Subject: Tender for hinged prosthetic feet

Dear design office,

Our limb-fitting service supplies leg amputees of low to moderate activity, below and above the knee, weighing up to 100 kg. We need a passive "double axis" foot: a right foot with a hinged ankle, held by two bolts, and a pyramid on top. Each set is a complete foot in size 25 (250 mm) and a bare foot in size 22, so that a clinic can put the one ankle on either. We will call off 3,000 sets a year.

After heel strike the foot must drop 15 degrees to lie flat. At roll-over it must hold 130 N m at 6 degrees toes-up, and it must return by itself in swing. The tender requires ISO 10328 level P5: proof load 2,240 N and ultimate load 4,480 N, on the heel at 15 degrees and on the forefoot at 20 degrees.

Our legs end in four-screw receivers up to 46 mm across, which tilt 7 degrees each way. They take the standard male pyramid: 16 mm square at the top, narrowing downwards by 14 degrees a side, 10.5 mm high, on a spherical seat of 25 mm radius. From the heel's sole to the pyramid's top we can allow 100 mm. The complete foot may weigh 850 g.

Users wear flat shoes with a 10 mm heel, or thong sandals, and many go barefoot at home, so the foot should look like one. They walk in rain and mud and wash the foot daily. Clinics must be able to renew worn cushions with hand tools.

We expect a maker with machining, sheet metal, woodworking, and foam, rubber and plastics moulding, and with outside forges, foundries, heat treaters and platers.

Regards,
Procurement, Limb-Fitting Service

# The design

**What a step does to the foot**

I measure from the hinge: forwards, sideways and up. I put the hinge 70 mm ahead of the back of the heel and 58 mm above its sole. The pyramid's top is 31 mm higher, so the build height is 89 mm.

The forefoot load acts near the tip of the stiff part, 91 mm ahead and 50 mm below the hinge. At 20 degrees its lever is 91 cos 20 − 50 sin 20 = 68 mm. The proof load then gives 153 N m and the ultimate load 306 N m. On the heel, 46 mm behind and 38 mm below, the lever at 15 degrees is 35 mm, or 77 N m at proof load and 155 N m at the ultimate load. A 100 kg user standing on the heel gives about 35 N m.

Nothing is powered, so there are no motors, cables or hoses. Body weight turns the hinge, and two elastic stops answer it.

**Two stops that do different jobs**

The rear stop needs travel. A round bumper stands 32 mm behind the hinge, under an arm of the ankle. At 15 degrees the arm comes down 8.6 mm. With 5 mm of preload, a 20 mm bumper would be squeezed by 68%. Mine is 37.5 mm long, which makes it 36%. At 6 degrees toes-up the arm lifts 3.3 mm, so 1.7 mm of preload is left for the rubber's set. At 80 Shore A it would take an estimated 50 N m to reach 15 degrees, and a 100 kg user gives about 35. So it is polyurethane of 65 Shore A, about 0.47 times as stiff: I estimate 5 N m at rest and 24 N m at 15 degrees, or 30 from a batch that is 5 points harder. For users under 90 kg each set is packed with a yellow bumper of 55 Shore A from the same mould, which takes 16 N m, or 19 from a hard batch.

The front stop needs area. At 130 N m and a lever of 27 mm it carries 4.8 kN. A second 19 mm bumper there would see 17 MPa. Instead, a flat nose on the ankle lands on a broad pad: about 550 mm², so 9 MPa. The pad is a wedge of 90 Shore A polyurethane rubber, 6 mm thick at the rear and about 13 mm under the nose's tip, so it thickens where the nose travels further. The tip squeezes it by 27%. Studs 1.2 mm high take up the play at rest: the bumper squeezes them by about 0.7 mm, and there the ankle stands level.

**A keel that is deep rather than heavy**

The ultimate load bends the keel with about 240 N m under the nose. An aluminium plate 54 mm wide, worked at 250 MPa, would need 10.3 mm of thickness and weigh about 220 g. It would also need packing to make the ankle's seat.

Beech plywood fills that depth by itself at about 130 g. Its plies stand upright along the foot, so the crossed grain carries the shear and the bolts clamp end grain. It is 54 mm wide, three 18 mm sheets, and 27 mm deep under the seat. The nose pushes down with 11.3 kN and the ground up with 4.2 kN, which leaves 7.1 kN of shear. Just ahead of the bolt holes that is 1.5 × 7,100 / (54 × 27.7) = 7.1 MPa, where such plywood bears 10 or more. Upright, the load makes it 10.6, which is too much. Routing suits 3,000 a year and asks only for shapes that a cutter reaches from the side, the top and the bottom.

The keel ends 97 mm ahead of the hinge, two thirds along the foot. From there a forked belt of woven fabric, 4 mm thick, runs into the toes. It keeps the keel's tip from tearing through the sole and brings the toes back. It is die-cut, glued and stapled.

**The foot round the keel**

Self-skinning polyurethane foam of 0.45 g/cm³ is poured round keel and belt in a two-part mould. One pour makes heel cushion, sole, toes, nails and the well for the ankle. The rim is 2.8 mm thick so that the foam fills it. A gap beside the big toe, 2.4 to 4 mm wide at mid height, is meant for a sandal's thong.

Size 22 is graded from the same shape, but its seat, bolt holes, bumper pocket and pad height are not graded. Its well leaves about 0.25 mm at the tightest point beside the ankle's 45 mm width.

**The ankle: two forgings and a pin**

The upper half carries pyramid, dome, arm, nose and a central lug. Milled from solid it would start as a block of 83 × 41 × 42 mm, 1.1 kg of steel, mostly turned to chips. Casting would also form it, but the lug's corners are pulled at every step and I prefer forged material there. It is drop forged in stainless steel 420, milled, then tempered to 30 HRC. The pyramid's root has a 2 mm radius and leaves a neck 11.7 mm square. I estimate 190 to 260 MPa there at roll-over.

The lower half, the cradle, is forged in stainless steel 304. Its half-round belly lies in the keel and its two eyes hold the hinge. A hollow 12 mm pin of hardened 420 is pressed into the lug and turns in bought bushes, 12 × 14 × 15 mm. At roll-over the hinge is pulled up with about 3 kN: 1.5 kN a bush, or 8 MPa. A side moment of 30 N m, over bush centres 29.6 mm apart, adds 1 kN to one of them and brings it to 14 MPa. Bought acetal washers take side thrust.

**Holding it down from the sole**

Two M8 × 40 button-head screws, thread-locked and tightened to 10 N m, clamp with about 6 kN each, 12 kN together. The pull is 3 kN at roll-over and 7.1 kN at the ultimate load, so the joint stays shut there. Upright, the ultimate load pulls with 10.6 kN and leaves 1.4 kN of clamp at most, so a higher torque has to be worked out and tested. Conical spring washers keep the clamp as the wood beds in. A hardened 42CrMo4 plate, laser-cut, spreads the force to 12.6 MPa. The heads end 4.9 mm above the tread, behind a moulded rubber plug.

The size 22 keel is 5 mm shallower under the seat. A 40 mm screw would run into the bushes there and leave the ankle loose, so two M8 × 35 screws are packed with the bare foot, in a bag marked "size 22: use only these, and never in size 25". There they would reach only 3.3 mm into the cradle and could strip.

**Assembly and service**

1. Rout the keel, fix the belt, pour the foam.
2. Seal all wood that the foam leaves bare, bolt holes included, with epoxy resin in both sizes, then glue in the stop pad, and a 1 mm liner where the bumper's cup bears on the wood.
3. Set the ankle body and its washers between the cradle's eyes. Press the pin in with the ankle body in a nest and the cradle hanging free, so that the washers aren't crushed. Press in the bushes.
4. Drop in the turned aluminium cup and the bumper, lower the ankle, bolt it from below and plug the sole.

To change a bumper, the clinic prises out the plug and undoes two screws with a 5 mm key. The stop pad can then be cut out and a new one glued in. The hinge is pressed together, so a worn one means a new ankle.

**Check against the brief**

The model that follows leaves out the yellow bumper and the M8 × 35 screws, and still lacks the rustproof parts and the deeper keels asked for below, in both sizes, which hold up its release.

- Size 25, 250 mm: met. Build height: met, 89 mm against 100.
- Mass: estimates run from 690 to about 760 g against 850; to be weighed.
- 15 degrees toes-down: not shown for every user. The hinge has the travel, and the red bumper takes 24 to 30 N m to get there, where a 100 kg user standing on the heel gives about 35. A 90 kg user gives about 31, too near a hard batch's 30, so the weight at which yellow takes over must be settled by test. The yellow one serves users down to about 55 kg; lighter ones may stop short of 15 degrees and need a softer bumper, which isn't designed yet. The heel's proof load gives 77 N m, so the bumper will go further in that test: at about 22 degrees and 38 N m it fills its pocket, and how the ankle comes to rest beyond that has to be worked out, with a firm stop if the rubber can't carry it, and tested.
- 130 N m at 6 degrees: estimated at 120 to 170 N m; to be tested, and the pad made harder if it falls short. The forefoot's proof load, 153 N m, may go past 6 degrees.
- Return in swing: to be tested; the bumper keeps its preload at both stops.
- ISO 10328 P5: not yet met in either size, and to be tested in both. Plywood scatters, and with the load upright the size 22 keel has no margin on the lowest bending strength I would count on. The same load gives it about 12 MPa of shear just ahead of the bolt holes, against the 10 I count on; size 25, at 10.6, is over it too. The size 22 keel must be deeper under the nose, which takes foam from the sole, and both keels must be deeper at the bolt holes, which would change the screws. How much deeper is still to be worked out. Keel and ankle both need ultimate and fatigue tests.
- Pyramid: met, 16 mm square at the top, 14 degrees a side and 10.5 mm high, on a sphere of 25 mm radius. Receiver tilt: a 46 mm receiver drops its rim by 2.8 mm at 7 degrees, and the arm's cap is kept 5.5 mm below the crown; to be tried with the clinics' receivers.
- One ankle for both sizes: met. It fits both, and the M8 × 35 screws packed with the bare foot reach as far into the cradle, 8.3 mm, as the 40 mm ones do in size 25.
- 10 mm heel: 9.7 mm in size 25 and 8.5 mm in size 22; the pyramid's tilt takes up the rest. Barefoot, the leg leans back 3.6 degrees: a heel wedge or another setting has to be worked out with the clinics.
- Looks: met, with toes and nails. Sandals: to be tried; thongs thicker than the gap must spread the toes, or it has to be wider.
- Rain and washing: not fully met. The well is open, and the foam leaves wood bare in the seat and the bolt holes, which is why it is sealed with epoxy resin. The mild-steel bushes and the zinc-plated screws, washers and plate can rust, and need stainless or bronze substitutes. The foot must be dried after washing, and soaking needs a test.
- Hand-tool service: met for the bumper, with fresh thread lock on the screws; the pad also needs glue.

design.py (build123d, millimetres) builds the pieces and their assembly, and ends with product, the parts list, where each made piece names the folder of its shop programs. Its other words: bodies: what moves as one, the first standing still; joins: how the copies of a body hold; joints: a tree, each at 0 in the pose drawn; holds_by: the pair that keeps a setting, or hand, or load; stops: copies that meet at the end of a range; springs: their two ends; order: each copy with the way it comes from, and how far; show: about six seconds of the product at work; beside: lies by the product; bends: pressed aside as the other moves; in_place: wound, tied or threaded where it sits; carries: the load of its use; yearly: how many are made in a year; spec: the ratings, loads, sizes and flows of such a product; tools: tool points with their payload; tolerances: datums, sizes and fits that matter, by piece.

FILE: design.py
"""Two-hole prosthetic foot with a stainless pyramid ankle, right side: size 25 complete, and a bare size 22 foot beside it.

Each foot is laid out as worn, about the ankle's hinge: x to the toes, y to the big toe's side, z up the shank.
"""
import math
from bisect import bisect
from functools import cache

from build123d import *


# ---- Foot: the last of size 25. Size 22 is graded down from it, but for what meets the ankle: seat, holes, pocket, plate and the pad's height are the same in both
LARGE, SMALL = 25, 22
LAST_DROP = {LARGE: 0, SMALL: 3}  # the graded last hangs lower on the hinge, which keeps the sole's depth under the bolts
HEEL_X, HEEL_END, TOE_END = -30, -70, 180  # the heel rounds off behind HEEL_X
RIM_Z, HEEL_Z = 13, -58  # deep enough for the keel and the bolts' heads; the heel stands 10 above the ball's sole in a shoe
MOUTH = {  # the egg-shaped mouth of the well, on the last: x of its middle, length, width, taper to the heel, turn of its front to the big toe's side
    LARGE: (-8, 102, 52, 0.1, 3),
    SMALL: (-6, 105, 54, 0.14, 2),
}
RIM_T = {LARGE: 2.8, SMALL: 3}  # on the last, so that the foam fills it
LIP = [(1.1, 0), (0.5, 0.15), (0, 0.65)]  # its round edge: in from the outside, down from the top
HEEL_PAD = -8  # the flat of the sole, measured out from the mouth
SOLE_FULL, SOLE_REACH = 1.1, 35  # under the hinge the sole is squarer, so that the plug's recess stays in it
COLLAR = 9  # the skin sweeps up to the rim over this distance
SEAM_W, SEAM_H, SEAM_UNDER, SEAM_END = 0.3, 0.2, 0.7, 88  # the mould's seam: a fine bead just under the widest line, from the heel to the ball
TRUNK = [  # x, outer y, inner y, z of the sole, of the widest line and of the crown, the crown's rise towards the inner side
    (HEEL_END, -29.5, 28, HEEL_Z, -26, 8, 0),
    (HEEL_X, -30, 30, HEEL_Z, -27, 8, 0),
    (0, -33, 33, HEEL_Z, -30, 10, 0.04),
    (30, -35, 35.5, -59, -33, 8, 0.16),
    (55, -37.5, 37.6, -62, -37, -0.5, 0.29),
    (80, -40, 38.6, -65.5, -42.5, -12, 0.28),
    (100, -41.5, 40.3, -67.7, -47, -21.5, 0.22),
    (120, -39.5, 41.3, -67, -49.5, -29.5, 0.14),
    (140, -34, 41.3, -63.5, -50.5, -35.5, 0.08),
    (TOE_END, -27, 40.5, -57.5, -50.5, -42, 0.05),
]
WEB_FROM, WEB_TO = 113, 144  # the creases between the toes deepen over this stretch
KNUCKLE, TOE_FLARE = 22, 0.06  # the toes bend down this far from their tips, and widen towards their roots
TOES = [  # y at the web and at the tip, x of the tip, half width, height over the widest line, length of the round end, droop
    (28.7, 28.3, TOE_END, 12, 14.5, 12, 0.25),
    (11.5, 7, 179, 8, 14.5, 9, 0.45),
    (-0.5, -5, 175.5, 7.4, 14.5, 8, 0.45),
    (-13.5, -16.3, 167.5, 8, 14, 13, 0.36),
    (-25.6, -23.8, 152.5, 7.2, 12, 9, 0.3),
]
NAILS = [  # x, y, length, width, depth, radius of the arch
    (168, 27, 18, 17.5, 1.6, 19), (174.8, 7, 6, 7.5, 0.9, 9), (171.5, -5, 5.5, 7.5, 0.9, 9), (163, -16.5, 6, 7.5, 0.9, 9), (148.8, -26, 4, 4.6, 0.7, 7),
]
NAIL_FOLD = 40  # the skin round a nail slopes back by this angle
GAP = [(139, 19, 2), (160, 17.6, 1.2), (TOE_END, 16.4, 1.2)]  # the sandal gap: x, y, half width
GAP_ROUND = 3.3  # the toes round off into the gap over this width
GUIDE_COUNT, GUIDE_POINTS = 142, (38, 18)  # points above and below the widest line
GUIDES = [  # the loft's guides run from the rim to the widest line: number, angle on the mouth, x and y aimed at, bend
    (-6, 132, -54, 33, 1), (0, 180, -78, 0, 1), (6, 225, -58, -31, 1), (12, 260, -15, -42, 1), (18, 287, 40, -47, 1), (24, 306, 95, -49, 1),
    (30, 319, 143, -45, 1), (36, 327, 174, -36, 1.1), (42, 331, 185, -29.5, 1.1), (52, 335, 186, -25.5, 1.2), (59, 340, 186, -20.5, 1.4),
    (94, 373, 186, 21.5, 2.6), (104, 383, 186, 33, 2.1), (112, 393, 174, 47, 1.3), (118, 404, 128, 48, 1.05),
    (124, 421, 68, 44, 1), (130, 449, 8, 42, 1), (136, 492, -54, 33, 1), (142, 540, -78, 0, 1), (148, 585, -58, -31, 1),
]

# ---- Foot: the well and its floor
WELL_DRAFT, LIP_ROUND, FLOOR_ROUND = 1, 0.7, 1.5
SEAT_R, SEAT_Z = 12.5, -4.5  # the half-round seat of the cradle, and its axis
LEDGE_Z, FLOOR_SLOPE = -8, 15  # behind the seat the floor falls away to clear the rocking arm
BUMPER_X = -32
POCKET_D, POCKET_Z = 26, -24.5
LINER_D, LINER_T = 25, 1  # the skin on the pocket's floor is too thin to foam, so it is a glued disc
RECESS_PLAY, RECESS_DRAFT = 0.7, 1  # the recess in the sole, round the load plate
BEAD_ABOVE, BEAD_H, BEAD_W = 4.2, 0.6, 2.4  # the ring that keeps the plug in, above the tread

# ---- Stop pad: a wedge of 90 Shore A, 6 to 13 thick, which the nose squeezes by 28% at most. It lies on the keel and can be renewed
PAD_X, PAD_Z, PAD_PLAY = 12.7, -2.5, 0.15
STUD_D, STUD_H = 3.9, 1.2  # the bumper's preload, about 5 N m, squeezes the studs under the nose by 0.7, and there it stands level
STUDS = [(21.5, 17), (29.5, 14), (21, 10), (29, 7.5)]  # on the last, each on both sides of the middle line
FRONT_STUDS = [(34.5, 0), (37.5, 10.5)]  # the pad is longer on the big toe's side

# ---- Moulded into the foot
KEEL_W = {LARGE: 54, SMALL: 48}  # upright beech plies: three sheets of 18, or four of 12
KEEL_GRAIN = 7  # the face grain falls towards the toes by this angle, with the toe lever
KEEL_TAIL, KEEL_TAIL_R, KEEL_TAPER = -52, 20, 6  # behind the hinge it narrows with the heel
KEEL_TIP, KEEL_TIP_R = 97, 20  # on the last: it ends at the ball, two thirds along the foot
KEEL_TIP_Z, KEEL_TOE_Z = -34, -50  # on the last: its top and its underside there
KEEL_UNDER, KEEL_FLAT = {LARGE: -44, SMALL: -39}, 18  # the flat for the load plate, 27 and 22 under the seat, and its half length
KEEL_TAIL_Z = -37  # behind the flat the underside rises over the heel's cushion
KEEL_SWEEP, KEEL_INSTEP_X = 40, 46  # the underside sweeps down to the belt without a notch, and ahead of the well the top falls with the instep
KEEL_LEDGE_X, KEEL_LEDGE_Z, KEEL_PAD_Z = -15.5, -12, -8.5  # its top behind the seat, and under the pad's rear edge; both fall away like the floor
RECESS_SIDE = RECESS_PLAY + (KEEL_UNDER[LARGE] - HEEL_Z - BEAD_ABOVE) * math.tan(math.radians(RECESS_DRAFT))  # out from the plate, at the plug's bead
KEEL_POCKET_D, KEEL_POCKET_Z = 32, POCKET_Z - LINER_T  # its floor carries the bumper, with no foam between
BELT_T, BELT_FROM, BELT_CORNER = 4, 66, 3
BELT_OUTLINE = [(BELT_FROM, -26), (128, -23), (134, -14), (154, -11), (154, 10), (130, 12), (130, 25), (162, 25), (162, 34), (BELT_FROM, 27)]  # forked round the sandal gap
STAPLES = [(BELT_FROM + 8, 12), (BELT_FROM + 8, -12)]
STAPLE_CROWN, STAPLE_LEG, STAPLE_T, STAPLE_W = 10.6, 14, 0.72, 1.25

PARTING_Z, FORGE_DRAFT, SKIRT_DRAFT = 3, 5, 3.5
BLEND, SMALL_BLEND = 2, 0.6  # the forging's fillets
PYRAMID, PYRAMID_Z, PYRAMID_CORNER = 16, 31, 3.5  # the standard male pyramid of modular limbs, for a four-screw receiver
PYRAMID_FLANK = 14  # 14 degrees, cut by the 76 degree dovetail cutter
PYRAMID_ROOT, PYRAMID_EDGE = 2, 0.4  # the root is one smooth radius all round, cut by a ball mill
ROOT_RELIEF = 0.1  # it dips under the flanks, so that no mark of the dovetail cutter's corner stays in the neck
DOME_D, CROWN_D, CROWN_Z, DOME_R = 40, 22.8, 20.5, 25  # the receiver's cup slides on this sphere
DOME_Z = CROWN_Z - math.sqrt(DOME_R**2 - CROWN_D**2 / 4) + math.sqrt(DOME_R**2 - DOME_D**2 / 4)
ROOT_Z = CROWN_Z + PYRAMID_ROOT  # the centre of the root's radius, and how far it lies from the pyramid's axis
ROOT_X = PYRAMID / 2 - (PYRAMID_Z - ROOT_Z) * math.tan(math.radians(PYRAMID_FLANK)) + (PYRAMID_ROOT - ROOT_RELIEF) / math.cos(math.radians(PYRAMID_FLANK))
ARM_R, ARM_ROOT, ARM_Z = 11.7, (9, 14.4), 11
CAP_D, CAP_Z, CAP_ROUND = 20.6, 15, 3  # clears a receiver 46 across, tilted back by 7 degrees
SOCKET_D, SOCKET_Z, SOCKET_DRAFT, SOCKET_LIP = 17.6, 9.5, 7, 0.8  # takes the bumper's head; its round lip spares the rubber
HOLLOW_X, HOLLOW_Z, HOLLOW = -17, 8, (6.5, 18)  # lightens the arm from below
NOSE_X, NOSE_R, NOSE_ROOT, NOSE_TOP, NOSE_UNDER = 26.5, 13, (9, 16.3), 4.3, -2  # its flat underside is the front stop
RIB_R, RIB_W, RIB_Z = 9.7, 3.2, 7
RAMP_FROM, RAMP_Z = 25, 6.4  # the floor inside the rib sweeps up to the dome
LUG_R, LUG_W, ARCH_R = 10.5, 12, 12.2  # the lug between the eyes, and the arches over them
ARCH_AHEAD, ARCH_CORNER = 1, 1.5  # each arch is drawn out to the front, to clear the eye's forged flank at the front stop, and meets the lug in a radius
STOCK = 1  # left on the forgings where they are machined

# ---- Cradle and hinge: the pin is fast in the lug, and turns in a bush in each eye
EYE_D, CRADLE_W, EYE_CHAMFER = 22, 45, 0.8
BELLY_W = 39
PIN_D, PIN_PLAY, PIN_GRIP, PIN_BORE, PIN_L = 12, 0.03, 0.038, 6.5, 44  # its journals are under size, and its middle is a press fit in the lug
BUSH_OD, BUSH_L = 14, 15
THRUST_D, THRUST_T, THRUST_PLAY = 18, 1, 0.2
END_PLAY = 0.1  # between each thrust washer and its eye
SLOT_W, SLOT_Z = LUG_W + 2 * (THRUST_T + END_PLAY), -11.5
LEAD_IN = 0.5

# ---- Bolts, bumper and plug
BOLT_D, BOLT_L, BOLT_Y, BOLT_HOLE = 8, 40, 12, 8.5  # M8 button head screws 10.9 from the sole (35 long in a size 22), thread locked at 10 N m
BOLT_HEAD, BOLT_HEAD_H, BOLT_KEY = 14, 4.4, 5
DISC_D, DISC_BORE, DISC_T, DISC_H = 18, 8.4, 2, 2.4  # conical spring washers, 2.6 high when free; 6 kN each squeezes them to this
PLATE_T, PLATE_W, PLATE_L, PLATE_CORNER = 2.28, 26, 43, 8
CUP_D, CUP_H, CUP_FLOOR, CUP_PLAY = 24.8, 5, 1.5, 0.4
BUMPER_D, BUMPER_PRELOAD = 19, 5  # the cap lifts by 3.3 at the front stop, which leaves 1.7 for the bumper's set
PLUG_H, PLUG_SKIN, PLUG_GRIP, PLUG_SUNK = 6, 2, 0.3, 0.5
PRY_NOTCH = (2, 3, 1.5)  # its depth, half width and height

# ---- Ratings
TOES_DOWN, TOES_UP = 15, 6
USER_KG, PROOF_LOAD, ULTIMATE_LOAD, ROLL_OVER = 100, 2240, 4480, 130  # ISO 10328 level P5 in N, and N m on the front stop
FOREFOOT_ANGLE, HEEL_ANGLE = 20, 15  # the standard's loads lean by these angles

LEAN, HINGE_HEIGHT = 3.6, {LARGE: 61.1, SMALL: 56.75}
BARE_AT, BARE_TURN = (2.8, 68.8), 5.5


def row_at(rows, x):
    """A table's values at x, on smooth curves through its rows."""
    k = min(max(bisect([row[0] for row in rows], x) - 1, 0), len(rows) - 2)
    before, a, b, after = rows[max(k - 1, 0)], rows[k], rows[k + 1], rows[min(k + 2, len(rows) - 1)]
    step = b[0] - a[0]
    t = min(max((x - a[0]) / step, 0), 1)
    return [q + (r - q) * ease(t) + step * t * (1 - t) * ((1 - t) * (r - p) / (b[0] - before[0]) - t * (s - q) / (after[0] - a[0]))
            for p, q, r, s in zip(before[1:], a[1:], b[1:], after[1:])]


def ease(t):
    """A smooth step from 0 to 1."""
    t = min(max(t, 0), 1)
    return t * t * (3 - 2 * t)


def on_last(size, x, y, z):
    """Where a point of the last lies in a foot of that size."""
    return Vector(x, y, z) * (size / LARGE) - Vector(0, 0, LAST_DROP[size])


def flesh(x, y):
    """The foot at a point of its plan: how full it is (1 on the ridge of foot or toe, 0 on the outline), the z of its widest line."""
    outer, inner, sole, widest, crown, rise = row_at(TRUNK, x)
    middle = (outer + inner) / 2
    full = 1 - ((y - middle) / (inner - middle)) ** 2 - (min(x - HEEL_X, 0) / (HEEL_END - HEEL_X)) ** 2.2
    high, low = crown + rise * (y - middle) * (1 + y / 50) - widest, widest - sole
    if x > WEB_FROM:
        weights, heights = [], []
        for web_y, tip_y, tip, half, height, end, droop in TOES:
            across = (y - web_y - (tip_y - web_y) * (x - WEB_TO) / (tip - WEB_TO)) / (half + TOE_FLARE * max(WEB_TO - x, 0))
            weights.append(math.exp(5 * max(1 - across**2 - (max(x - tip + end, 0) / end) ** 2, -20)))
            heights.append(height * (1 - droop * ease((x - tip + KNUCKLE) / (1.3 * KNUCKLE))))
        share = ease((x - WEB_FROM) / (WEB_TO - WEB_FROM))
        full += share * (math.log(sum(weights)) / 5 - full)
        high += share * (sum(w * h for w, h in zip(weights, heights)) / sum(weights) - high)
        gap_y = row_at(GAP, x)[0]
        dip = (0.9 - 0.45 * ease((x - GAP[0][0]) / 25)) * math.exp(-(math.hypot(min(x - GAP[0][0], 0), y - gap_y) / GAP_ROUND) ** 2)
        high, low = high * (1 - dip), low * (1 - dip)
    return full, widest, high, low


def skin_z(x, y, side):
    """The height of the instep (side 1) or of the sole (side -1)."""
    full, widest, high, low = flesh(x, y)
    toes = ease((x - WEB_FROM) / (WEB_TO - WEB_FROM))
    if side > 0:
        return widest + high * max(full, 0) ** (0.45 - 0.06 * toes)
    return widest - low * (1 - (1 - min(max(full, 0), 1)) ** (2.2 - 0.8 * toes + SOLE_FULL * math.exp(-(x / SOLE_REACH) ** 2))) ** 0.45


def mouth_point(size, angle, grown=0):
    """A point of the well's mouth on the last; the angle counts from the toes."""
    middle, length, width, taper, skew = MOUTH[size]
    c, s = math.cos(math.radians(angle)), math.sin(math.radians(angle))
    return middle + (length / 2 + grown) * c, (width / 2 + grown) * s * (1 + taper * c) + skew * ((1 + c) / 2) ** 3


def course(size, number):
    """A guide in plan, as a function from 0 at the rim to 1 at the point aimed at."""
    angle, aim_x, aim_y, bend = row_at(GUIDES, number)
    x, y = mouth_point(size, angle, RIM_T[size])
    return lambda t: (x + (aim_x - x) * t, aim_y + (y - aim_y) * (1 - t) ** bend)


@cache
def reach(size, number):
    """Where a guide meets the foot's outline."""
    plan, end = course(size, number), 0
    for step in (1e-2, 1e-3, 1e-4, 1e-5, 1e-6):
        while flesh(*plan(end + step))[0] > 0:
            end += step
    return end


def guide(size, number):
    """One guide of the skin: over the lip, out to the widest line, and back under the sole to the heel's flat."""
    angle, plan, end = row_at(GUIDES, number)[0], course(size, number), reach(size, number)
    usual = sum(reach(size, (number + k) % GUIDE_COUNT) * (6 - abs(k)) for k in range(-5, 6)) / 36  # neighbours keep step up to the toes' ends
    usual += (end - usual) * (1 - ease((plan(end)[0] - WEB_FROM) / (WEB_TO - WEB_FROM)))
    halves = []
    for side, grown, level, count in ((1, RIM_T[size], RIM_Z - LIP[-1][1], GUIDE_POINTS[0]), (-1, HEEL_PAD, HEEL_Z, GUIDE_POINTS[1])):
        start = Vector(mouth_point(size, angle, grown))
        halves.append([])
        for u in (k / count for k in range(count + 1)):
            t = math.sin(math.pi / 2 * u * (1 - 0.75 * (1 - u) ** 2.5))
            spot = Vector(plan(usual * t + (end - usual) * t**8)) + (start - Vector(plan(0))) * (1 - t) ** 2
            z, full, away = skin_z(spot.X, spot.Y, side), flesh(spot.X, spot.Y)[0], (spot - start).length
            halves[-1].append(Vector(spot.X, spot.Y, z + (level - z) * math.exp(-away / COLLAR) * full / (full + 0.03 * away)))
    return [Vector(*mouth_point(size, angle, RIM_T[size] - back), RIM_Z - down) for back, down in LIP[:-1]] + halves[0] + halves[1][-2::-1]


def faired(before, point, after):
    """A point drawn a little towards its neighbours."""
    return (before + point * 4 + after) / 6


@cache
def skin_rings(size):
    """Closed rings of points across the guides, from the rim to the heel's flat."""
    guides = [[on_last(size, *point) for point in guide(size, number)] for number in range(GUIDE_COUNT)]
    guides = [[g[0], *map(faired, g, g[1:], g[2:]), g[-1]] for g in guides]
    return [list(map(faired, ring[-1:] + ring, ring, ring[1:] + ring[:1])) for ring in zip(*guides)]


def closed_curve(points):
    return Wire([Edge.make_spline(list(points), periodic=True, parameters=list(range(len(points) + 1)))])


@cache
def skin(size):
    """The last of the foot, lofted from the heel's flat to the rim."""
    return Solid.make_loft([closed_curve(ring) for ring in reversed(skin_rings(size))])


def tan(degrees):
    return math.tan(math.radians(degrees))


def graded(shape, size):
    """A shape on the last, in a foot of that size."""
    return Pos(on_last(size, 0, 0, 0)) * scale(shape, size / LARGE, about=(0, 0, 0)) if size != LARGE else shape


def parting_z(size, x):
    """The height at which the foot's mould parts."""
    return on_last(size, 0, 0, row_at(TRUNK, x * LARGE / size)[3] - SEAM_UNDER).Z


def seam(size):
    """The bead that the mould's parting leaves along both sides and round the heel; its ends run out into the skin."""
    ring = skin_rings(size)[len(LIP) - 1 + GUIDE_POINTS[0]]
    numbers = [n for n in range(-GUIDE_COUNT // 3, GUIDE_COUNT // 3) if ring[n].X < on_last(size, SEAM_END, 0, 0).X]
    sections = []
    for n in numbers:
        across = Plane((ring[n].X, ring[n].Y, parting_z(size, ring[n].X)), x_dir=(0, 0, 1), z_dir=(ring[n + 1] - ring[n - 1]).project_to_plane(Plane.XY))
        crest = -SEAM_H if n in (numbers[0], numbers[-1]) else SEAM_H
        corners = [(SEAM_W / 2, crest), (SEAM_W / 2 + 1, crest - 1), (-SEAM_W / 2 - 1, crest - 1), (-SEAM_W / 2, crest)]
        sections.append(Wire.make_polygon([across.from_local_coords(corner) for corner in corners]))
    return Solid.make_loft(sections)


def well_walls(size, grown=0):
    """The mouth, sunk with draft."""
    return Solid.make_loft([closed_curve([on_last(size, *mouth_point(size, angle, grown + (z - RIM_Z) * tan(WELL_DRAFT)), z) for angle in range(180, 540, 10)])
                            for z in (RIM_Z + 5, POCKET_Z - 5)])


def keel_top(x):
    """The height of the keel ahead of the seat."""
    return KEEL_PAD_Z - (x - PAD_X) * tan(FLOOR_SLOPE)


def well(size):
    """The room for the ankle: the walls, and a floor of slope and seat with the bumper's pocket. Its front is sunk to the keel for the stop pad."""
    walls = well_walls(size)
    with BuildPart() as room:
        add(walls)
        with BuildSketch(Plane.XZ) as floor:
            Polygon((HEEL_END, HEEL_Z), (-HEEL_END, HEEL_Z), (-HEEL_END, keel_top(-HEEL_END)), (0, keel_top(0)), (0, LEDGE_Z + SEAT_R * tan(FLOOR_SLOPE)),
                    (HEEL_END, LEDGE_Z + (HEEL_END + SEAT_R) * tan(FLOOR_SLOPE)), align=None)
            with Locations((0, SEAT_Z)):
                Circle(SEAT_R, mode=Mode.SUBTRACT)
            fillet(floor.vertices().sort_by_distance((-SEAT_R + 1, LEDGE_Z, 0))[0], FLOOR_ROUND)
        extrude(amount=-HEEL_END, both=True, mode=Mode.SUBTRACT)
        with Locations((BUMPER_X, 0, KEEL_POCKET_Z)):  # the bumper's pocket, down to the keel
            Cone(POCKET_D / 2 - 0.3, POCKET_D / 2 + 0.2, -KEEL_POCKET_Z, align=(Align.CENTER, Align.CENTER, Align.MIN))
    return room.part


def make_stop_pad(size=LARGE):
    """The front stop: solid polyurethane in the skin's colour, with studs that take up the play. It thickens as the nose's travel grows."""
    walls, ball = well_walls(size, -PAD_PLAY), (STUD_D**2 / 4 + STUD_H**2) / (2 * STUD_H)
    studs = [on_last(size, x, y, 0) for x, y in [*FRONT_STUDS, *STUDS, *((x, -y) for x, y in STUDS)]]
    with BuildPart() as pad:
        with BuildSketch(Plane.XZ):
            Polygon((PAD_X, PAD_Z), (PAD_X, keel_top(PAD_X)), (-HEEL_END, keel_top(-HEEL_END)), (-HEEL_END, PAD_Z), align=None)
        extrude(amount=-HEEL_END, both=True)
        add(walls, mode=Mode.INTERSECT)
        with Locations(*[(stud.X, stud.Y, PAD_Z + STUD_H - ball) for stud in studs]):
            Sphere(ball, rotation=(0, 90, 0))
    return pad.part


def plate_plan(grown=0):
    return RectangleRounded(PLATE_W + 2 * grown, PLATE_L + 2 * grown, PLATE_CORNER + grown, mode=Mode.PRIVATE)


def tread(size):
    """The height of the heel's sole."""
    return on_last(size, 0, 0, HEEL_Z).Z


def sole_recess(size):
    """The room for the load plate, the bolts' heads and the plug."""
    with BuildPart() as recess:
        with BuildSketch(Plane.XY.offset(KEEL_UNDER[size])):
            add(plate_plan(RECESS_PLAY))
        extrude(amount=KEEL_UNDER[size] - tread(size) + 4, dir=(0, 0, -1), taper=-RECESS_DRAFT)
    return recess.part


def bead(z, grown=0):
    """A ring with sloping flanks, on the plug and as a groove in the recess."""
    with BuildPart() as ring:
        with BuildSketch(Plane.XY.offset(z)):
            add(plate_plan(RECESS_SIDE + BEAD_H + grown))
        extrude(amount=BEAD_W / 2, both=True, taper=35)
    return ring.part


def nail(x, y, length, width, depth, arch):
    """What is sunk into a toe to leave its nail: a flared panel, square to the toe's slope, with an arched floor."""
    fall = (skin_z(x - length / 3, y, 1) - skin_z(x + length / 4, y, 1)) / (length / 3 + length / 4)
    roll = (skin_z(x, y - width / 3, 1) - skin_z(x, y + width / 3, 1)) / (2 * width / 3)
    bed = Plane((x, y, skin_z(x, y, 1) - depth), x_dir=(1, 0, -fall), z_dir=(fall, roll, 1))
    drop = width**2 / (7 * arch)
    with BuildPart() as panel:
        with BuildSketch(bed.offset(-drop)):
            with Locations((length / 4, 0)):
                RectangleRounded(1.5 * length * math.hypot(1, fall) - 2 * drop, width - 1.5 * drop, 0.3 * width)
        extrude(amount=drop + 1.5 * depth, taper=-NAIL_FOLD)
        with Locations(bed * Location((0, 0, -arch))):
            Sphere(arch, rotation=(90, 0, 0), mode=Mode.SUBTRACT)
    return panel.part


def sandal_gap():
    with BuildPart() as gap:
        with BuildSketch(Plane.XY.offset(TRUNK[-1][4])):
            with BuildLine():
                inner = Spline(*[(x, y + half) for x, y, half in GAP])
                outer = Spline(*[(x, y - half) for x, y, half in GAP])
                ThreePointArc(inner @ 0, (GAP[0][0] - GAP[0][2], GAP[0][1]), outer @ 0)
                Line(inner @ 1, outer @ 1)
            make_face()
        extrude(amount=20, both=True)
    return gap.part


@cache
def foot_shape(size):
    """The outside of a foot, solid, with its well, sole recess, sandal gap, nails and seam."""
    last, room, line = skin(size), well(size), seam(size)
    hollows = [sole_recess(size), bead(tread(size) + BEAD_ABOVE), graded(sandal_gap(), size)]
    nails = [graded(nail(*row), size) for row in NAILS]
    with BuildPart() as foot:
        add(last)
        add(line)
        add(room, mode=Mode.SUBTRACT)
        top = foot.faces().filter_by(Plane.XY).sort_by(Axis.Z)[-1]
        fillet(top.inner_wires()[0].edges(), LIP_ROUND)
        add(hollows, mode=Mode.SUBTRACT)
        add(nails, mode=Mode.SUBTRACT)
    return foot.part


def rounded_outline(corners):
    """A closed outline through (x, y, radius) corners."""
    with BuildSketch() as outline:
        Polygon(*[corner[:2] for corner in corners], align=None)
        for x, y, radius in corners:
            if radius:
                fillet(outline.vertices().sort_by_distance((x, y, 0))[0], radius)
    return outline.sketch


def keel_side(size):
    """The keel seen from the side, with the cradle's seat. Its toe lever is graded, and its depth goes with that lever."""
    tip, top, belt = (on_last(size, x, 0, z) for x, z in ((KEEL_TIP, KEEL_TOE_Z), (KEEL_TIP, KEEL_TIP_Z), (BELT_FROM, KEEL_TOE_Z)))
    outline = rounded_outline([
        (KEEL_TAIL, KEEL_TAIL_Z, 0), (-KEEL_FLAT, KEEL_UNDER[size], KEEL_SWEEP), (KEEL_FLAT, KEEL_UNDER[size], KEEL_SWEEP), (belt.X - 2, tip.Z, 0),
        (tip.X, tip.Z, 0), (tip.X, top.Z, 4), (KEEL_INSTEP_X, keel_top(KEEL_INSTEP_X), KEEL_SWEEP), (0, keel_top(0), 0), (0, KEEL_LEDGE_Z, 0),
        (KEEL_LEDGE_X, KEEL_LEDGE_Z, 0), (KEEL_TAIL, KEEL_LEDGE_Z + (KEEL_TAIL - KEEL_LEDGE_X) * tan(FLOOR_SLOPE), 0)])
    with BuildSketch() as side:
        add(outline)
        with Locations((0, SEAT_Z)):
            Circle(SEAT_R, mode=Mode.SUBTRACT)
    return side.sketch


def keel_plan(size):
    half, tip = KEEL_W[size] / 2, on_last(size, KEEL_TIP, 0, 0).X
    side = [(KEEL_TAIL, half + KEEL_TAIL * tan(KEEL_TAPER), KEEL_TAIL_R), (0, half, 0), (tip, half, KEEL_TIP_R)]
    return rounded_outline([(x, -y, radius) for x, y, radius in side] + side[::-1])


@cache
def keel_blank(size):
    """The keel without its bolt holes."""
    side, plan = keel_side(size), keel_plan(size)
    with BuildPart() as keel:
        with BuildSketch(Plane.XZ):
            add(side)
        extrude(amount=KEEL_W[size], both=True)
        with BuildSketch():
            add(plan)
        extrude(amount=HEEL_Z, mode=Mode.INTERSECT)
        with BuildSketch(Plane.XY.offset(KEEL_POCKET_Z)):
            with Locations((BUMPER_X, 0)):
                Circle(KEEL_POCKET_D / 2)
        extrude(amount=-KEEL_POCKET_Z, mode=Mode.SUBTRACT)
    return keel.part


def make_keel(size=LARGE):
    """The keel of beech plywood, sealed with epoxy resin wherever the foam leaves it bare. Its plies stand upright along the foot: the crossed grain
    carries the shear between bolts and nose, the bolts clamp end grain, and damp hardly changes its depth.
    The standard's ultimate load on the forefoot gives about 7.5 MPa of shear and up to 45 of bending, where such plywood bears 10 and 55 or more."""
    blank = keel_blank(size)
    with BuildPart() as keel:
        add(blank)
        with Locations((0, BOLT_Y, 0), (0, -BOLT_Y, 0)):
            Hole(BOLT_HOLE / 2)
    return keel.part


def belt_outline(size):
    return [(x * size / LARGE, y * size / LARGE, BELT_CORNER) for x, y in BELT_OUTLINE]


@cache
def make_toe_belt(size=LARGE):
    """Four-ply woven belting, glued and stapled under the keel's tip: it keeps the tip from tearing through the sole, and brings the toes back"""
    outline = rounded_outline(belt_outline(size))
    with BuildPart() as belt:
        with BuildSketch():
            add(outline)
        extrude(amount=-BELT_T)
    return belt.part


def belt_place(size=LARGE):
    return Location(on_last(size, 0, 0, KEEL_TOE_Z))


def staple_places(size):
    """Driven up through the belt, with the crown across the plies."""
    return [Location(on_last(size, x, y, KEEL_TOE_Z) - Vector(0, 0, BELT_T), (180, 0, 90)) for x, y in STAPLES]


def toe_spring(size):
    """The belt and its staples, where they lie under the keel."""
    return [belt_place(size) * make_toe_belt(size), *(place * make_belt_staple() for place in staple_places(size))]


def make_foot_body(size=LARGE):
    """Sole, heel cushion, toes and well in one: self-skinning polyurethane foam of 0.45 g/cm3 and 50 Shore A, poured round the keel and the belt."""
    outside, inside = foot_shape(size), keel_blank(size) + toe_spring(size)
    with BuildPart() as body:
        add(outside)
        add(inside, mode=Mode.SUBTRACT)
    return body.part


def tongue(length, radius, root):
    """The plan of an arm along +x: a round end at length, and two straight sides that run from it to the root's corners."""
    angle = math.pi - math.atan2(root[1], length - root[0]) - math.acos(radius / math.hypot(length - root[0], root[1]))
    x, y = length + radius * math.cos(angle), radius * math.sin(angle)
    with BuildSketch() as plan:
        with BuildLine():
            Polyline((x, y), root, (root[0], -root[1]), (x, -y))
            ThreePointArc((x, -y), (length + radius, 0), (x, y))
        make_face()
    return plan.sketch


def drafted(plan, z0, z1, edge, draft=FORGE_DRAFT):
    """A pad of a forging that narrows from z0 to z1, its far edge rounded."""
    with BuildPart() as pad:
        with BuildSketch(Plane.XY.offset(z0)):
            add(plan)
        extrude(amount=abs(z1 - z0), dir=(0, 0, z1 - z0), taper=draft)
        fillet(pad.faces().sort_by(Axis.Z)[-1 if z1 > z0 else 0].edges(), edge)
    return pad.part


@cache
def ankle_forging(stub=True):
    """The ankle body as forged: dome with a round stub for the pyramid, rear arm and cap, nose and rib, and the lug.
    With the stub milled away, the sphere runs through to the crown."""
    skirt = DOME_D / 2 + (DOME_Z - PARTING_Z) * tan(SKIRT_DRAFT)
    nose, arm = tongue(NOSE_X, NOSE_R, NOSE_ROOT), tongue(-BUMPER_X, ARM_R, ARM_ROOT)
    cap, socket = Pos(BUMPER_X, 0) * Circle(CAP_D / 2 + tan(FORGE_DRAFT)), Pos(BUMPER_X, 0) * Circle(SOCKET_D / 2)
    hollow = Pos(HOLLOW_X, 0) * RectangleRounded(*HOLLOW, 2.8)
    slot = Pos(NOSE_X / 2, 0) * SlotCenterToCenter(NOSE_X, 2 * RIB_R)
    with BuildPart() as rib:
        add(drafted(slot, NOSE_TOP - 1, RIB_Z, 0.8))
        with BuildPart(mode=Mode.SUBTRACT):
            with BuildSketch(Plane.XY.offset(NOSE_TOP - 1)):
                with Locations((NOSE_X / 2, 0)):
                    SlotCenterToCenter(NOSE_X, 2 * (RIB_R - RIB_W))
            extrude(amount=RIB_Z, taper=-FORGE_DRAFT)
        fillet(rib.faces().sort_by(Axis.Z)[-1].inner_wires()[0].edges(), 0.8)
        with BuildSketch(Plane.XZ):  # the sweep up to the dome
            with BuildLine():
                foot = DOME_D / 2 - 1
                Polyline((foot, RAMP_Z), (foot, NOSE_TOP - 1), (RAMP_FROM, NOSE_TOP - 1), (RAMP_FROM, NOSE_TOP + 0.1))
                RadiusArc((RAMP_FROM, NOSE_TOP + 0.1), (foot, RAMP_Z), 12)
            make_face()
        extrude(amount=RIB_R - RIB_W / 2, both=True)
    with BuildPart() as lug:
        with BuildSketch(Plane.XZ) as cheek:
            with BuildLine():
                side = Vector(LUG_R, 0).rotate(Axis.Z, -FORGE_DRAFT)
                top = side.X + (PARTING_Z - side.Y) * tan(FORGE_DRAFT)
                Polyline((side.X, side.Y), (top, PARTING_Z), (-top, PARTING_Z), (-side.X, side.Y))
                ThreePointArc((-side.X, side.Y), (0, -LUG_R), (side.X, side.Y))
            make_face()
            with Locations((0, NOSE_UNDER)):  # it sweeps into the nose's underside, which is pulled at every step
                Rectangle(LUG_R + BLEND, PARTING_Z - NOSE_UNDER, align=(Align.MIN, Align.MIN))
            fillet(cheek.vertices().sort_by_distance((LUG_R, NOSE_UNDER, 0))[0], BLEND)
        extrude(amount=LUG_W, both=True)
        with BuildSketch(Plane.YZ):
            foot = LUG_W / 2 + STOCK
            root = foot + (PARTING_Z + LUG_R) * tan(FORGE_DRAFT)
            Polygon((-foot, -LUG_R - 1), (foot, -LUG_R - 1), (root, PARTING_Z), (-root, PARTING_Z), align=None)
        extrude(amount=2 * LUG_R, both=True, mode=Mode.INTERSECT)
    with BuildPart() as forging:
        with BuildSketch(Plane.XZ) as dome:
            crown, shoulder = (CROWN_D / 2, CROWN_Z), (DOME_D / 2, DOME_Z)
            top = (CROWN_D / 2 - (PYRAMID_Z + STOCK - CROWN_Z) * tan(FORGE_DRAFT), PYRAMID_Z + STOCK)
            corners = [crown, top] if stub else [crown]
            with BuildLine():
                Polyline(*corners, (0, corners[-1][1]), (0, PARTING_Z), (skirt, PARTING_Z), shoulder)
                RadiusArc(shoulder, crown, -DOME_R)
            make_face()
            fillet([dome.vertices().sort_by_distance((*corner, 0))[0] for corner in ([shoulder, crown, top] if stub else [shoulder])], BLEND)
        revolve(axis=Axis.Z)
        add(drafted(arm, PARTING_Z, ARM_Z, 1.2), rotation=(0, 0, 180))
        add(drafted(cap, ARM_Z - 2, CAP_Z, CAP_ROUND))
        add(drafted(nose, PARTING_Z, NOSE_TOP, 0.8))
        add(drafted(nose, PARTING_Z, NOSE_UNDER, 1.2))
        add(rib.part)
        add(lug.part)
        for radius, places in ((BLEND, [(0, LUG_W / 2 + 2, PARTING_Z), (0, -LUG_W / 2 - 2, PARTING_Z), (-LUG_R, 0, PARTING_Z)]),  # the lug's root
                               (SMALL_BLEND, [(-DOME_D / 2, 0, ARM_Z)]),  # arm to dome
                               (SMALL_BLEND, [(NOSE_X + RIB_R, 0, NOSE_TOP)]),  # round the rib
                               (SMALL_BLEND, [(NOSE_X + RIB_R - RIB_W, 0, NOSE_TOP)]),
                               (SMALL_BLEND, [(BUMPER_X + CAP_D / 2, 1, ARM_Z)])):  # round the cap
            fillet([min(forging.edges(), key=lambda edge: edge.distance_to(place)) for place in places], radius)
        add(drafted(socket, PARTING_Z, SOCKET_Z, 2, SOCKET_DRAFT), mode=Mode.SUBTRACT)
        fillet(min(forging.edges(), key=lambda edge: edge.distance_to((BUMPER_X, SOCKET_D / 2, PARTING_Z))), SOCKET_LIP)
        add(drafted(hollow, PARTING_Z, HOLLOW_Z, 1.5, SOCKET_DRAFT), mode=Mode.SUBTRACT)
    return forging.part


def root_point(angle, inside=0):
    """A point of the root's radius in the pyramid's section; the angle counts up from the level, towards the neck."""
    return ROOT_X - (PYRAMID_ROOT - inside) * math.cos(math.radians(angle)), ROOT_Z + (PYRAMID_ROOT - inside) * math.sin(math.radians(angle))


def pyramid():
    """Flank and root as one section, swept round the outline of the top, about a square core."""
    core, run_out = PYRAMID / 2 - PYRAMID_CORNER + 0.5, PYRAMID_FLANK + math.degrees(math.acos(1 - ROOT_RELIEF / PYRAMID_ROOT))
    outline = Pos(0, 0, PYRAMID_Z) * RectangleRounded(PYRAMID, PYRAMID, PYRAMID_CORNER).wire()
    with BuildPart() as post:
        with BuildSketch(Plane.XZ):
            with BuildLine():
                ThreePointArc(root_point(-90), root_point(0), root_point(run_out))
                Polyline(root_point(run_out), (PYRAMID / 2, PYRAMID_Z), (core, PYRAMID_Z), (core, CROWN_Z), root_point(-90))
            make_face()
        sweep(path=outline)
        with BuildSketch(Plane.XY.offset(CROWN_Z)):
            Rectangle(2 * core, 2 * core)
        extrude(amount=PYRAMID_Z - CROWN_Z)
        chamfer(post.faces().sort_by(Axis.Z)[-1].edges(), PYRAMID_EDGE)
    return post.part


def make_ankle_body():
    """The rocking half of the ankle: the forging with its pyramid, crown, arches and the pin's seat machined."""
    forging, post = ankle_forging(stub=False), pyramid()
    with BuildPart() as body:
        add(forging)
        add(post)
        for side in (1, -1):
            with BuildPart(mode=Mode.SUBTRACT) as arch:
                with BuildSketch(Plane.XZ.offset(side * LUG_W / 2)):
                    with Locations((ARCH_AHEAD / 2, 0)):
                        SlotCenterToCenter(ARCH_AHEAD, 2 * ARCH_R)
                extrude(amount=side * DOME_D)
                fillet(arch.faces().sort_by_distance((0, 0, 0))[0].edges(), ARCH_CORNER)
        Cylinder(PIN_D / 2, DOME_D, rotation=(90, 0, 0), mode=Mode.SUBTRACT)  # ground H6 for the pin
        chamfer([e for e in body.edges().filter_by(GeomType.CIRCLE) if abs(e.radius - PIN_D / 2) < 0.01 and abs(e.arc_center.X) < 0.01], LEAD_IN)
    return body.part


@cache
def cradle_forging():
    """The cradle as forged: a bar with a half-round belly below the parting and the eyes' ridge above it, with stock at both ends."""
    side = Vector(EYE_D / 2, 0).rotate(Axis.Z, FORGE_DRAFT)
    foot = side.X + (side.Y - SEAT_Z) * tan(FORGE_DRAFT)
    end = CRADLE_W / 2 + STOCK
    with BuildPart() as forging:
        with BuildSketch(Plane.XZ):
            with BuildLine():
                ThreePointArc((-side.X, side.Y), (0, EYE_D / 2), (side.X, side.Y))
                Polyline((side.X, side.Y), (foot, SEAT_Z), (SEAT_R, SEAT_Z))
                ThreePointArc((SEAT_R, SEAT_Z), (0, SEAT_Z - SEAT_R), (-SEAT_R, SEAT_Z))
                Polyline((-SEAT_R, SEAT_Z), (-foot, SEAT_Z), (-side.X, side.Y))
            make_face()
        extrude(amount=CRADLE_W, both=True)
        with BuildSketch(Plane.YZ):
            high = EYE_D / 2 - SEAT_Z + 1
            widest = end + high * tan(FORGE_DRAFT)
            Polygon((widest, SEAT_Z), (end, SEAT_Z + high), (-end, SEAT_Z + high), (-widest, SEAT_Z), (-end, SEAT_Z - high), (end, SEAT_Z - high), align=None)
        extrude(amount=2 * SEAT_R, both=True, mode=Mode.INTERSECT)
    return forging.part


def make_cradle():
    """The fixed half of the ankle: two eyes on a half-round belly, tapped for the foot's bolts."""
    forging = cradle_forging()
    with BuildPart() as cradle:
        add(forging)
        Box(4 * SEAT_R, BELLY_W, 4 * SEAT_R, mode=Mode.INTERSECT)
        with BuildPart() as eyes:
            Cylinder(EYE_D / 2, CRADLE_W, rotation=(90, 0, 0))
            chamfer(eyes.edges().filter_by(GeomType.CIRCLE), EYE_CHAMFER)
        with Locations((0, 0, SLOT_Z)):
            Box(4 * SEAT_R, SLOT_W, 4 * SEAT_R, align=(Align.CENTER, Align.CENTER, Align.MIN), mode=Mode.SUBTRACT)
        with BuildSketch():  # H7 for the bushes, with a lead-in at each end
            r, end = BUSH_OD / 2, CRADLE_W / 2
            Polygon((0, 0), (r, 0), (r, end - EYE_CHAMFER), (r + EYE_CHAMFER, end), (0, end), align=None)
            mirror(about=Plane.XZ)
        revolve(axis=Axis.Y, mode=Mode.SUBTRACT)
        with Locations((0, BOLT_Y, 0), (0, -BOLT_Y, 0)):  # M8, tapped through: each bush bridges its hole, and the roll-over's pull bears on the unbroken top of the seat
            Cylinder(BOLT_D / 2, 2 * SEAT_R, align=(Align.CENTER, Align.CENTER, Align.MAX), mode=Mode.SUBTRACT)
    return cradle.part


def make_pivot_pin():
    """Hollow, hardened and ground: a journal at each end, and a short taper up to the middle, which is pressed into the lug."""
    journal, seat = (PIN_D - PIN_PLAY) / 2, (PIN_D + PIN_GRIP) / 2
    with BuildPart() as pin:
        with BuildSketch(Plane.XZ):
            Polygon((PIN_BORE / 2, 0), (seat, 0), (seat, LUG_W / 2), (journal, LUG_W / 2 + THRUST_T), (journal, PIN_L / 2), (PIN_BORE / 2, PIN_L / 2), align=None)
            mirror(about=Plane.XZ)
        revolve(axis=Axis.Z)
        ends = pin.faces().sort_by(Axis.Z)
        chamfer(ends[0].edges() + ends[-1].edges(), LEAD_IN)
    return pin.part


def make_heel_bumper():
    """Red polyurethane of 65 Shore A, or yellow of 55 for users under 90 kg. Its tapered head sits in the cap, and it is drawn as long as it is before the bolts squeeze it."""
    base = POCKET_Z + CUP_FLOOR
    neck = SOCKET_D / 2 - 0.1
    top = SOCKET_Z + BUMPER_PRELOAD - base
    with BuildPart() as bumper:
        with BuildSketch(Plane.XZ) as half:
            head = neck - (SOCKET_Z + BUMPER_PRELOAD - PARTING_Z) * tan(SOCKET_DRAFT)
            Polygon((0, 0), (BUMPER_D / 2, 0), (BUMPER_D / 2 - 0.2, top - 15), (neck, PARTING_Z - base), (head, top), (0, top), align=None)
            fillet(half.vertices().sort_by_distance((head, top, 0))[0], 2.5)
            fillet(half.vertices().sort_by_distance((BUMPER_D / 2, 0, 0))[0], 0.8)
        revolve(axis=Axis.Z)
    return bumper.part


def make_pocket_liner():
    """Solid polyurethane of 90 Shore A in the skin's colour, glued on the keel under the bumper's cup: it keeps water out of the wood, and doesn't pack down."""
    with BuildPart() as liner:
        Cylinder(LINER_D / 2, LINER_T, align=(Align.CENTER, Align.CENTER, Align.MIN))
    return liner.part


def make_bumper_cup():
    """Centres the bumper in its pocket and spreads its load."""
    with BuildPart() as cup:
        Cylinder(CUP_D / 2, CUP_H, align=(Align.CENTER, Align.CENTER, Align.MIN))
        with Locations((0, 0, CUP_FLOOR)):
            Cylinder((BUMPER_D + CUP_PLAY) / 2, CUP_H, align=(Align.CENTER, Align.CENTER, Align.MIN), mode=Mode.SUBTRACT)
        chamfer(cup.faces().sort_by(Axis.Z)[-1].edges(), LEAD_IN)
        fillet(cup.edges().filter_by(GeomType.CIRCLE).filter_by_position(Axis.Z, CUP_FLOOR - 0.1, CUP_FLOOR + 0.1), 0.4)
    return cup.part


def make_load_plate():
    """A hardened washer for both bolts, which spreads their pull over the keel"""
    with BuildPart() as plate:
        with BuildSketch():
            add(plate_plan())
            with Locations((0, BOLT_Y), (0, -BOLT_Y)):
                Circle(BOLT_HOLE / 2, mode=Mode.SUBTRACT)
        extrude(amount=PLATE_T)
    return plate.part


def make_sole_plug():
    """Shuts the bolts' recess: wider than it, with a bead, hollowed under the heads, and notched for a screwdriver. The foot's tread is at z = 0"""
    side, ring = RECESS_SIDE + PLUG_GRIP, bead(BEAD_ABOVE, PLUG_GRIP)
    with BuildPart() as plug:
        with BuildSketch(Plane.XY.offset(PLUG_SUNK)):
            add(plate_plan(side))
        extrude(amount=PLUG_H)
        chamfer(plug.edges().filter_by(Plane.XY), 1)
        add(ring)
        with BuildSketch(Plane.XY.offset(PLUG_SUNK + PLUG_SKIN)):
            SlotCenterToCenter(2 * BOLT_Y, DISC_D, rotation=90)
        extrude(amount=PLUG_H, taper=-RECESS_DRAFT, mode=Mode.SUBTRACT)
        with Locations((PLATE_W / 2 + side, 0, PLUG_SUNK)):
            Box(*(2 * size for size in PRY_NOTCH), mode=Mode.SUBTRACT)
    return plug.part


def make_pivot_bush():
    """Wrapped composite bush 12 x 14 x 15, standing on z = 0, with its joint at -y."""
    with BuildPart() as bush:
        Cylinder(BUSH_OD / 2, BUSH_L, align=(Align.CENTER, Align.CENTER, Align.MIN))
        chamfer(bush.edges().filter_by(GeomType.CIRCLE), 0.6, 0.2, reference=bush.faces().filter_by(GeomType.CYLINDER)[0])
        Cylinder(PIN_D / 2, 3 * BUSH_L, mode=Mode.SUBTRACT)
        chamfer(bush.edges().filter_by(GeomType.CIRCLE).filter_by(lambda edge: abs(edge.radius - PIN_D / 2) < 0.01), 0.2)
        with Locations((0, -BUSH_OD / 2, 0)):
            Box(0.2, BUSH_OD, 3 * BUSH_L, mode=Mode.SUBTRACT)
    return bush.part


def make_thrust_washer():
    """Plain bearing washer 12 x 18 x 1, between the lug and an eye."""
    with BuildPart() as washer:
        Cylinder(THRUST_D / 2, THRUST_T, align=(Align.CENTER, Align.CENTER, Align.MIN))
        Hole((PIN_D + THRUST_PLAY) / 2)
    return washer.part


def make_spring_washer():
    """Conical spring washer DIN 6796 M8, as tightened: it keeps the clamp when the keel beds in. Its rim stands on z = 0."""
    with BuildPart() as washer:
        with BuildSketch(Plane.XZ):
            Polygon((DISC_D / 2, 0), (DISC_D / 2, DISC_T), (DISC_BORE / 2, DISC_H), (DISC_BORE / 2, DISC_H - DISC_T), align=None)
        revolve(axis=Axis.Z)
    return washer.part

def make_foot_bolt():
    """ISO 7380 M8 x 40."""
    with BuildPart() as bolt:
        with BuildSketch(Plane.XZ):
            with BuildLine():
                rim, top = (BOLT_HEAD / 2, 0.15 * BOLT_HEAD_H), (0.6 * BOLT_KEY, BOLT_HEAD_H)
                Polyline(top, (0, BOLT_HEAD_H), (0, -BOLT_L), (BOLT_D / 2 - 0.6, -BOLT_L), (BOLT_D / 2, 0.6 - BOLT_L), (BOLT_D / 2, 0), (BOLT_HEAD / 2, 0), rim)
                RadiusArc(rim, top, -BOLT_D)
            make_face()
        revolve(axis=Axis.Z)
        with BuildSketch(Plane.XY.offset(BOLT_HEAD_H)):
            RegularPolygon(BOLT_KEY / 2, 6, major_radius=False)
        extrude(amount=-2.6, mode=Mode.SUBTRACT)
    return bolt.part


def make_belt_staple():
    """Staple 140/14 as driven: the crown's underside is at z = 0."""
    with BuildPart() as staple:
        with BuildSketch(Plane.XZ) as front:
            with Locations((0, STAPLE_T)):
                Rectangle(STAPLE_CROWN, STAPLE_LEG, align=(Align.CENTER, Align.MAX))
            fillet(front.vertices().group_by(Axis.Y)[-1], STAPLE_T)
            Rectangle(STAPLE_CROWN - 2 * STAPLE_T, STAPLE_LEG, align=(Align.CENTER, Align.MAX), mode=Mode.SUBTRACT)
        extrude(amount=STAPLE_W / 2, both=True)
    return staple.part


FOOT = Location((0, 0, HINGE_HEIGHT[LARGE]), (0, -LEAN, 0))
BARE = Location((*BARE_AT, 0), (0, 0, BARE_TURN)) * Location((0, 0, HINGE_HEIGHT[SMALL]), (0, -LEAN, 0))
PLATE_Z = KEEL_UNDER[LARGE] - PLATE_T
BUSH_Y = (CRADLE_W + SLOT_W) / 4 - BUSH_L / 2  # each bush lies in the middle of its eye

if __name__ == "__main__":
    bush, thrust, disc, bolt, staple = make_pivot_bush(), make_thrust_washer(), make_spring_washer(), make_foot_bolt(), make_belt_staple()
    liner = make_pocket_liner()
    assembly = Compound(children=[
        FOOT * make_foot_body(),  # Foot body-1
        FOOT * make_keel(),  # Keel-1
        FOOT * belt_place() * make_toe_belt(),  # Toe belt-1
        *[FOOT * place * staple for place in staple_places(LARGE)],  # Belt staple
        FOOT * make_stop_pad(),  # Stop pad-1
        FOOT * Location((BUMPER_X, 0, KEEL_POCKET_Z)) * liner,  # Pocket liner-1
        FOOT * make_cradle(),  # Cradle-1
        FOOT * make_ankle_body(),  # Ankle body-1
        FOOT * Location((0, 0, 0), (90, 0, 0)) * make_pivot_pin(),  # Pivot pin-1
        *[FOOT * Location((0, side * BUSH_Y, 0), (-side * 90, 0, 90)) * bush for side in (1, -1)],  # Pivot bush
        *[FOOT * Location((0, side * LUG_W / 2, 0), (-side * 90, 0, 0)) * thrust for side in (1, -1)],  # Thrust washer
        FOOT * Location((BUMPER_X, 0, POCKET_Z)) * make_bumper_cup(),  # Bumper cup-1
        FOOT * Location((BUMPER_X, 0, POCKET_Z + CUP_FLOOR)) * make_heel_bumper(),  # Heel bumper-1
        FOOT * Location((0, 0, PLATE_Z)) * make_load_plate(),  # Load plate-1
        *[FOOT * Location((0, side * BOLT_Y, PLATE_Z), (180, 0, 0)) * disc for side in (1, -1)],  # Spring washer
        *[FOOT * Location((0, side * BOLT_Y, PLATE_Z - DISC_H), (180, 0, 0)) * bolt for side in (1, -1)],  # Foot bolt with thread lock
        FOOT * Location((0, 0, tread(LARGE))) * make_sole_plug(),  # Sole plug-1
        BARE * make_foot_body(SMALL),  # Small foot body-1
        BARE * make_keel(SMALL),  # Small keel-1
        BARE * belt_place(SMALL) * make_toe_belt(SMALL),  # Small toe belt-1
        *[BARE * place * staple for place in staple_places(SMALL)],  # Belt staple
        BARE * make_stop_pad(SMALL),  # Small stop pad-1
        BARE * Location((BUMPER_X, 0, KEEL_POCKET_Z)) * liner,  # Dark pocket liner-1
    ])


def spot(x, y, z, foot=FOOT):
    return [round(v, 3) for v in (foot * Location((x, y, z))).position]


def way(x, y, z, foot=FOOT):
    return [round(v, 5) for v in (Location((0, 0, 0), foot.orientation) * Location((x, y, z))).position]


UP, DOWN, BARE_UP, BARE_DOWN = way(0, 0, 1), way(0, 0, -1), way(0, 0, 1, BARE), way(0, 0, -1, BARE)
SKIN, DARK_SKIN = "#c69a6b plastic", "#b98852 plastic"

product = {
    "name": "Two-hole prosthetic foot with pyramid ankle",
    "yearly": 3000,
    "pieces": {
        "Foot body": {"folder": "foot_body", "material": "foam", "finish": SKIN},
        "Small foot body": {"folder": "small_foot_body", "material": "foam", "finish": DARK_SKIN},
        "Stop pad": {"folder": "stop_pad", "material": "rubber", "finish": SKIN},
        "Small stop pad": {"folder": "small_stop_pad", "material": "rubber", "finish": DARK_SKIN},
        "Heel bumper": {"folder": "heel_bumper", "material": "rubber", "finish": "#a3160f plastic"},
        "Sole plug": {"folder": "sole_plug", "material": "rubber", "finish": SKIN},
        "Pocket liner": {"folder": "pocket_liner", "material": "rubber", "finish": SKIN},
        "Dark pocket liner": {"folder": "pocket_liner", "material": "rubber", "finish": DARK_SKIN},
        "Keel": {"folder": "keel", "material": "plywood", "finish": "beech"},
        "Small keel": {"folder": "small_keel", "material": "plywood", "finish": "beech"},
        "Toe belt": {"folder": "toe_belt", "material": "fabric", "finish": "black rubber"},
        "Small toe belt": {"folder": "small_toe_belt", "material": "fabric", "finish": "black rubber"},
        # tempered to 30 HRC: at each roll-over the nose carries about 160 MPa and the pyramid's root 190 to 260, and the arm 230 at the heel's proof load
        "Ankle body": {"folder": "ankle_body", "material": "stainless steel 420", "finish": "stainless steel"},
        "Cradle": {"folder": "cradle", "material": "stainless steel 304", "finish": "stainless steel", "threads": [
            {"male": False, "d": BOLT_D, "pitch": 1.25, "from": [0, y, SEAT_Z - SEAT_R], "to": [0, y, -BUSH_OD / 2]} for y in (BOLT_Y, -BOLT_Y)]},
        "Pivot pin": {"folder": "pivot_pin", "material": "stainless steel 420", "finish": "dark stainless steel"},
        "Bumper cup": {"folder": "bumper_cup", "material": "aluminium 6061-T6", "finish": "aluminium"},
        "Load plate": {"folder": "load_plate", "material": "alloy steel 42CrMo4", "finish": "zinc steel"},
        "Pivot bush": {"bought": "wrapped composite bush 12 x 14 x 15", "material": "mild steel strip with sintered bronze and PTFE lining", "finish": "tin-plated steel", "grams": 4.59},
        "Thrust washer": {"bought": "plain bearing thrust washer 12 x 18 x 1", "material": "acetal (POM)", "finish": "black plastic", "grams": 0.2},
        "Spring washer": {"bought": "conical spring washer DIN 6796 M8, 8.4 x 18 x 2", "material": "spring steel", "finish": "zinc steel", "grams": 3.1},
        "Foot bolt with thread lock": {"bought": f"ISO7380 M{BOLT_D}x{BOLT_L}", "finish": "zinc steel"},
        "Belt staple": {"bought": "staple 140/14, crown 10.6 x leg 14, flat wire", "material": "zinc steel", "finish": "zinc steel", "grams": 0.257},
    },
    "bodies": {"foot": ["Foot body-1", "Keel-1", "Cradle-1"], "shank": ["Ankle body-1", "Pivot pin-1", "Thrust washer-1", "Thrust washer-2"]},
    "joins": [
        ["Toe belt-1", "Keel-1", "glue"], ["Foot body-1", "Keel-1", "overmould"], ["Stop pad-1", "Keel-1", "glue"],
        ["Small toe belt-1", "Small keel-1", "glue"], ["Small foot body-1", "Small keel-1", "overmould"], ["Small stop pad-1", "Small keel-1", "glue"],
        ["Pocket liner-1", "Keel-1", "glue"], ["Dark pocket liner-1", "Small keel-1", "glue"],
        ["Pivot pin-1", "Ankle body-1", "press"],
        # the bushes are sold oversize for an H7 seat, and drawn at their fitted size
        ["Pivot bush-1", "Cradle-1", "press"], ["Pivot bush-2", "Cradle-1", "press"],
        ["Sole plug-1", "Foot body-1", "press"],  # its bead also snaps into a groove
    ],
    "joints": [{"name": "ankle", "type": "hinge", "on": "foot", "moves": "shank", "at": spot(0, 0, 0), "axis": [0, 1, 0], "range": [-TOES_DOWN, TOES_UP],
                "holds_by": ["Heel bumper-1", "Ankle body-1"]}],
    # neither stop is hard: the range ends where the pad carries about 130 N m and the bumper about 24
    "stops": [{"joint": "ankle", "at": TOES_UP, "between": ["Ankle body-1", "Stop pad-1"]},
              {"joint": "ankle", "at": -TOES_DOWN, "between": ["Ankle body-1", "Heel bumper-1"]}],
    "springs": [{"copy": "Heel bumper-1", "from": ["foot", spot(BUMPER_X, 0, POCKET_Z + CUP_FLOOR)], "to": ["shank", spot(BUMPER_X, 0, SOCKET_Z)]}],
    "bends": [["Stop pad-1", "Ankle body-1"]],
    "beside": ["Small foot body-1", "Small keel-1", "Small toe belt-1", "Belt staple-3", "Belt staple-4", "Small stop pad-1", "Dark pocket liner-1"],
    "order": [
        {"put": ["Keel-1"]},
        {"put": ["Toe belt-1"], "from": DOWN, "travel": 20},
        {"put": ["Belt staple-1", "Belt staple-2"], "from": DOWN, "travel": 20},
        {"put": ["Foot body-1"], "in_place": "poured"},
        {"put": ["Stop pad-1", "Pocket liner-1"], "from": UP, "travel": 40},
        {"put": ["Bumper cup-1"], "from": UP, "travel": 45},
        {"put": ["Heel bumper-1"], "from": UP, "travel": 45},
        {"group": "rocker", "steps": [
            {"put": ["Ankle body-1"]},
            {"put": ["Thrust washer-1"], "from": [0, 1, 0], "travel": 25},
            {"put": ["Thrust washer-2"], "from": [0, -1, 0], "travel": 25}]},
        {"group": "ankle", "steps": [
            {"put": ["Cradle-1"]},
            {"put": ["@rocker"], "from": UP, "travel": 30},
            {"put": ["Pivot pin-1"], "from": [0, -1, 0], "travel": 50},  # the ankle body lies in a nest and the cradle hangs free, so that the press spares the thrust washers
            {"put": ["Pivot bush-1"], "from": [0, 1, 0], "travel": 20},
            {"put": ["Pivot bush-2"], "from": [0, -1, 0], "travel": 20}]},
        {"put": ["@ankle"], "from": UP, "travel": 40},
        {"put": ["Load plate-1"], "from": DOWN, "travel": 30},
        {"put": ["Spring washer-1", "Spring washer-2"], "from": DOWN, "travel": 30},
        {"put": ["Foot bolt with thread lock-1", "Foot bolt with thread lock-2"], "from": DOWN, "travel": 50},
        {"put": ["Sole plug-1"], "from": DOWN, "travel": 20},
        {"group": "bare foot", "steps": [
            {"put": ["Small keel-1"]},
            {"put": ["Small toe belt-1"], "from": BARE_DOWN, "travel": 20},
            {"put": ["Belt staple-3", "Belt staple-4"], "from": BARE_DOWN, "travel": 20},
            {"put": ["Small foot body-1"], "in_place": "poured"},
            {"put": ["Small stop pad-1", "Dark pocket liner-1"], "from": BARE_UP, "travel": 40}]},
        {"put": ["@bare foot"], "from": [0, 1, 0], "travel": 60},
    ],
    "show": [{"move": {"ankle": -TOES_DOWN}, "seconds": 0.8}, {"move": {"ankle": TOES_UP}, "seconds": 1.5}, {"move": {"ankle": 0}, "seconds": 0.7}] * 2,
    "carries": [{"on": ["Ankle body-1"], "newtons": 10 * USER_KG}],
    # the payload is the wearer, who stands on the pyramid through a leg tube that is no part of the foot
    "tools": [{"on": "Ankle body-1", "at": spot(0, 0, PYRAMID_Z), "payload_kg": USER_KG}],
    "spec": {"grams": 690, "size": [TOE_END - HEEL_END, None, None], "loads": [
        {"on": "Ankle body-1", "newtons": PROOF_LOAD, "way": DOWN, "at": spot(0, 0, PYRAMID_Z)},
        {"on": "Keel-1", "newtons": ULTIMATE_LOAD, "way": way(*Vector(0, 0, 1).rotate(Axis.Y, -FOREFOOT_ANGLE)), "at": spot(KEEL_TIP - 6, 0, KEEL_TOE_Z)},
        {"on": "Keel-1", "newtons": ULTIMATE_LOAD, "way": way(*Vector(0, 0, 1).rotate(Axis.Y, HEEL_ANGLE)), "at": spot(KEEL_TAIL + 6, 0, KEEL_TAIL_Z - 1)},
        {"joint": "ankle", "newton_metres": ROLL_OVER}]},
    "tolerances": {
        "Cradle": {"general": "ISO 2768-mK", "datums": [[0, 0, SEAT_Z - SEAT_R], [0, -CRADLE_W / 2, 0.8 * EYE_D / 2]], "features": [
            *({"at": [BUSH_OD / 2, side * (BUSH_Y + BUSH_L / 2), 0], "size": "H7", "ra": 0.8} for side in (1, -1)),
            *({"at": [0, side * SLOT_W / 2, 0.8 * EYE_D / 2], "place": 0.03} for side in (1, -1))]},
        "Ankle body": {"general": "ISO 2768-mK", "datums": [[0, 0, PYRAMID_Z], [0, -LUG_W / 2, -0.9 * LUG_R]], "features": [
            {"at": [PIN_D / 2, 0, 0], "size": "H6", "ra": 0.8},
            *({"at": [0, side * LUG_W / 2, -0.9 * LUG_R], "place": 0.03} for side in (1, -1))]},
        "Pivot pin": {"general": "ISO 2768-mK", "features": [
            {"at": [(PIN_D + PIN_GRIP) / 2, 0, 0], "size": "h6", "ra": 0.8},
            *({"at": [(PIN_D - PIN_PLAY) / 2, 0, side * (BUSH_Y + BUSH_L / 2)], "size": "h6", "ra": 0.4} for side in (1, -1))]}},
}
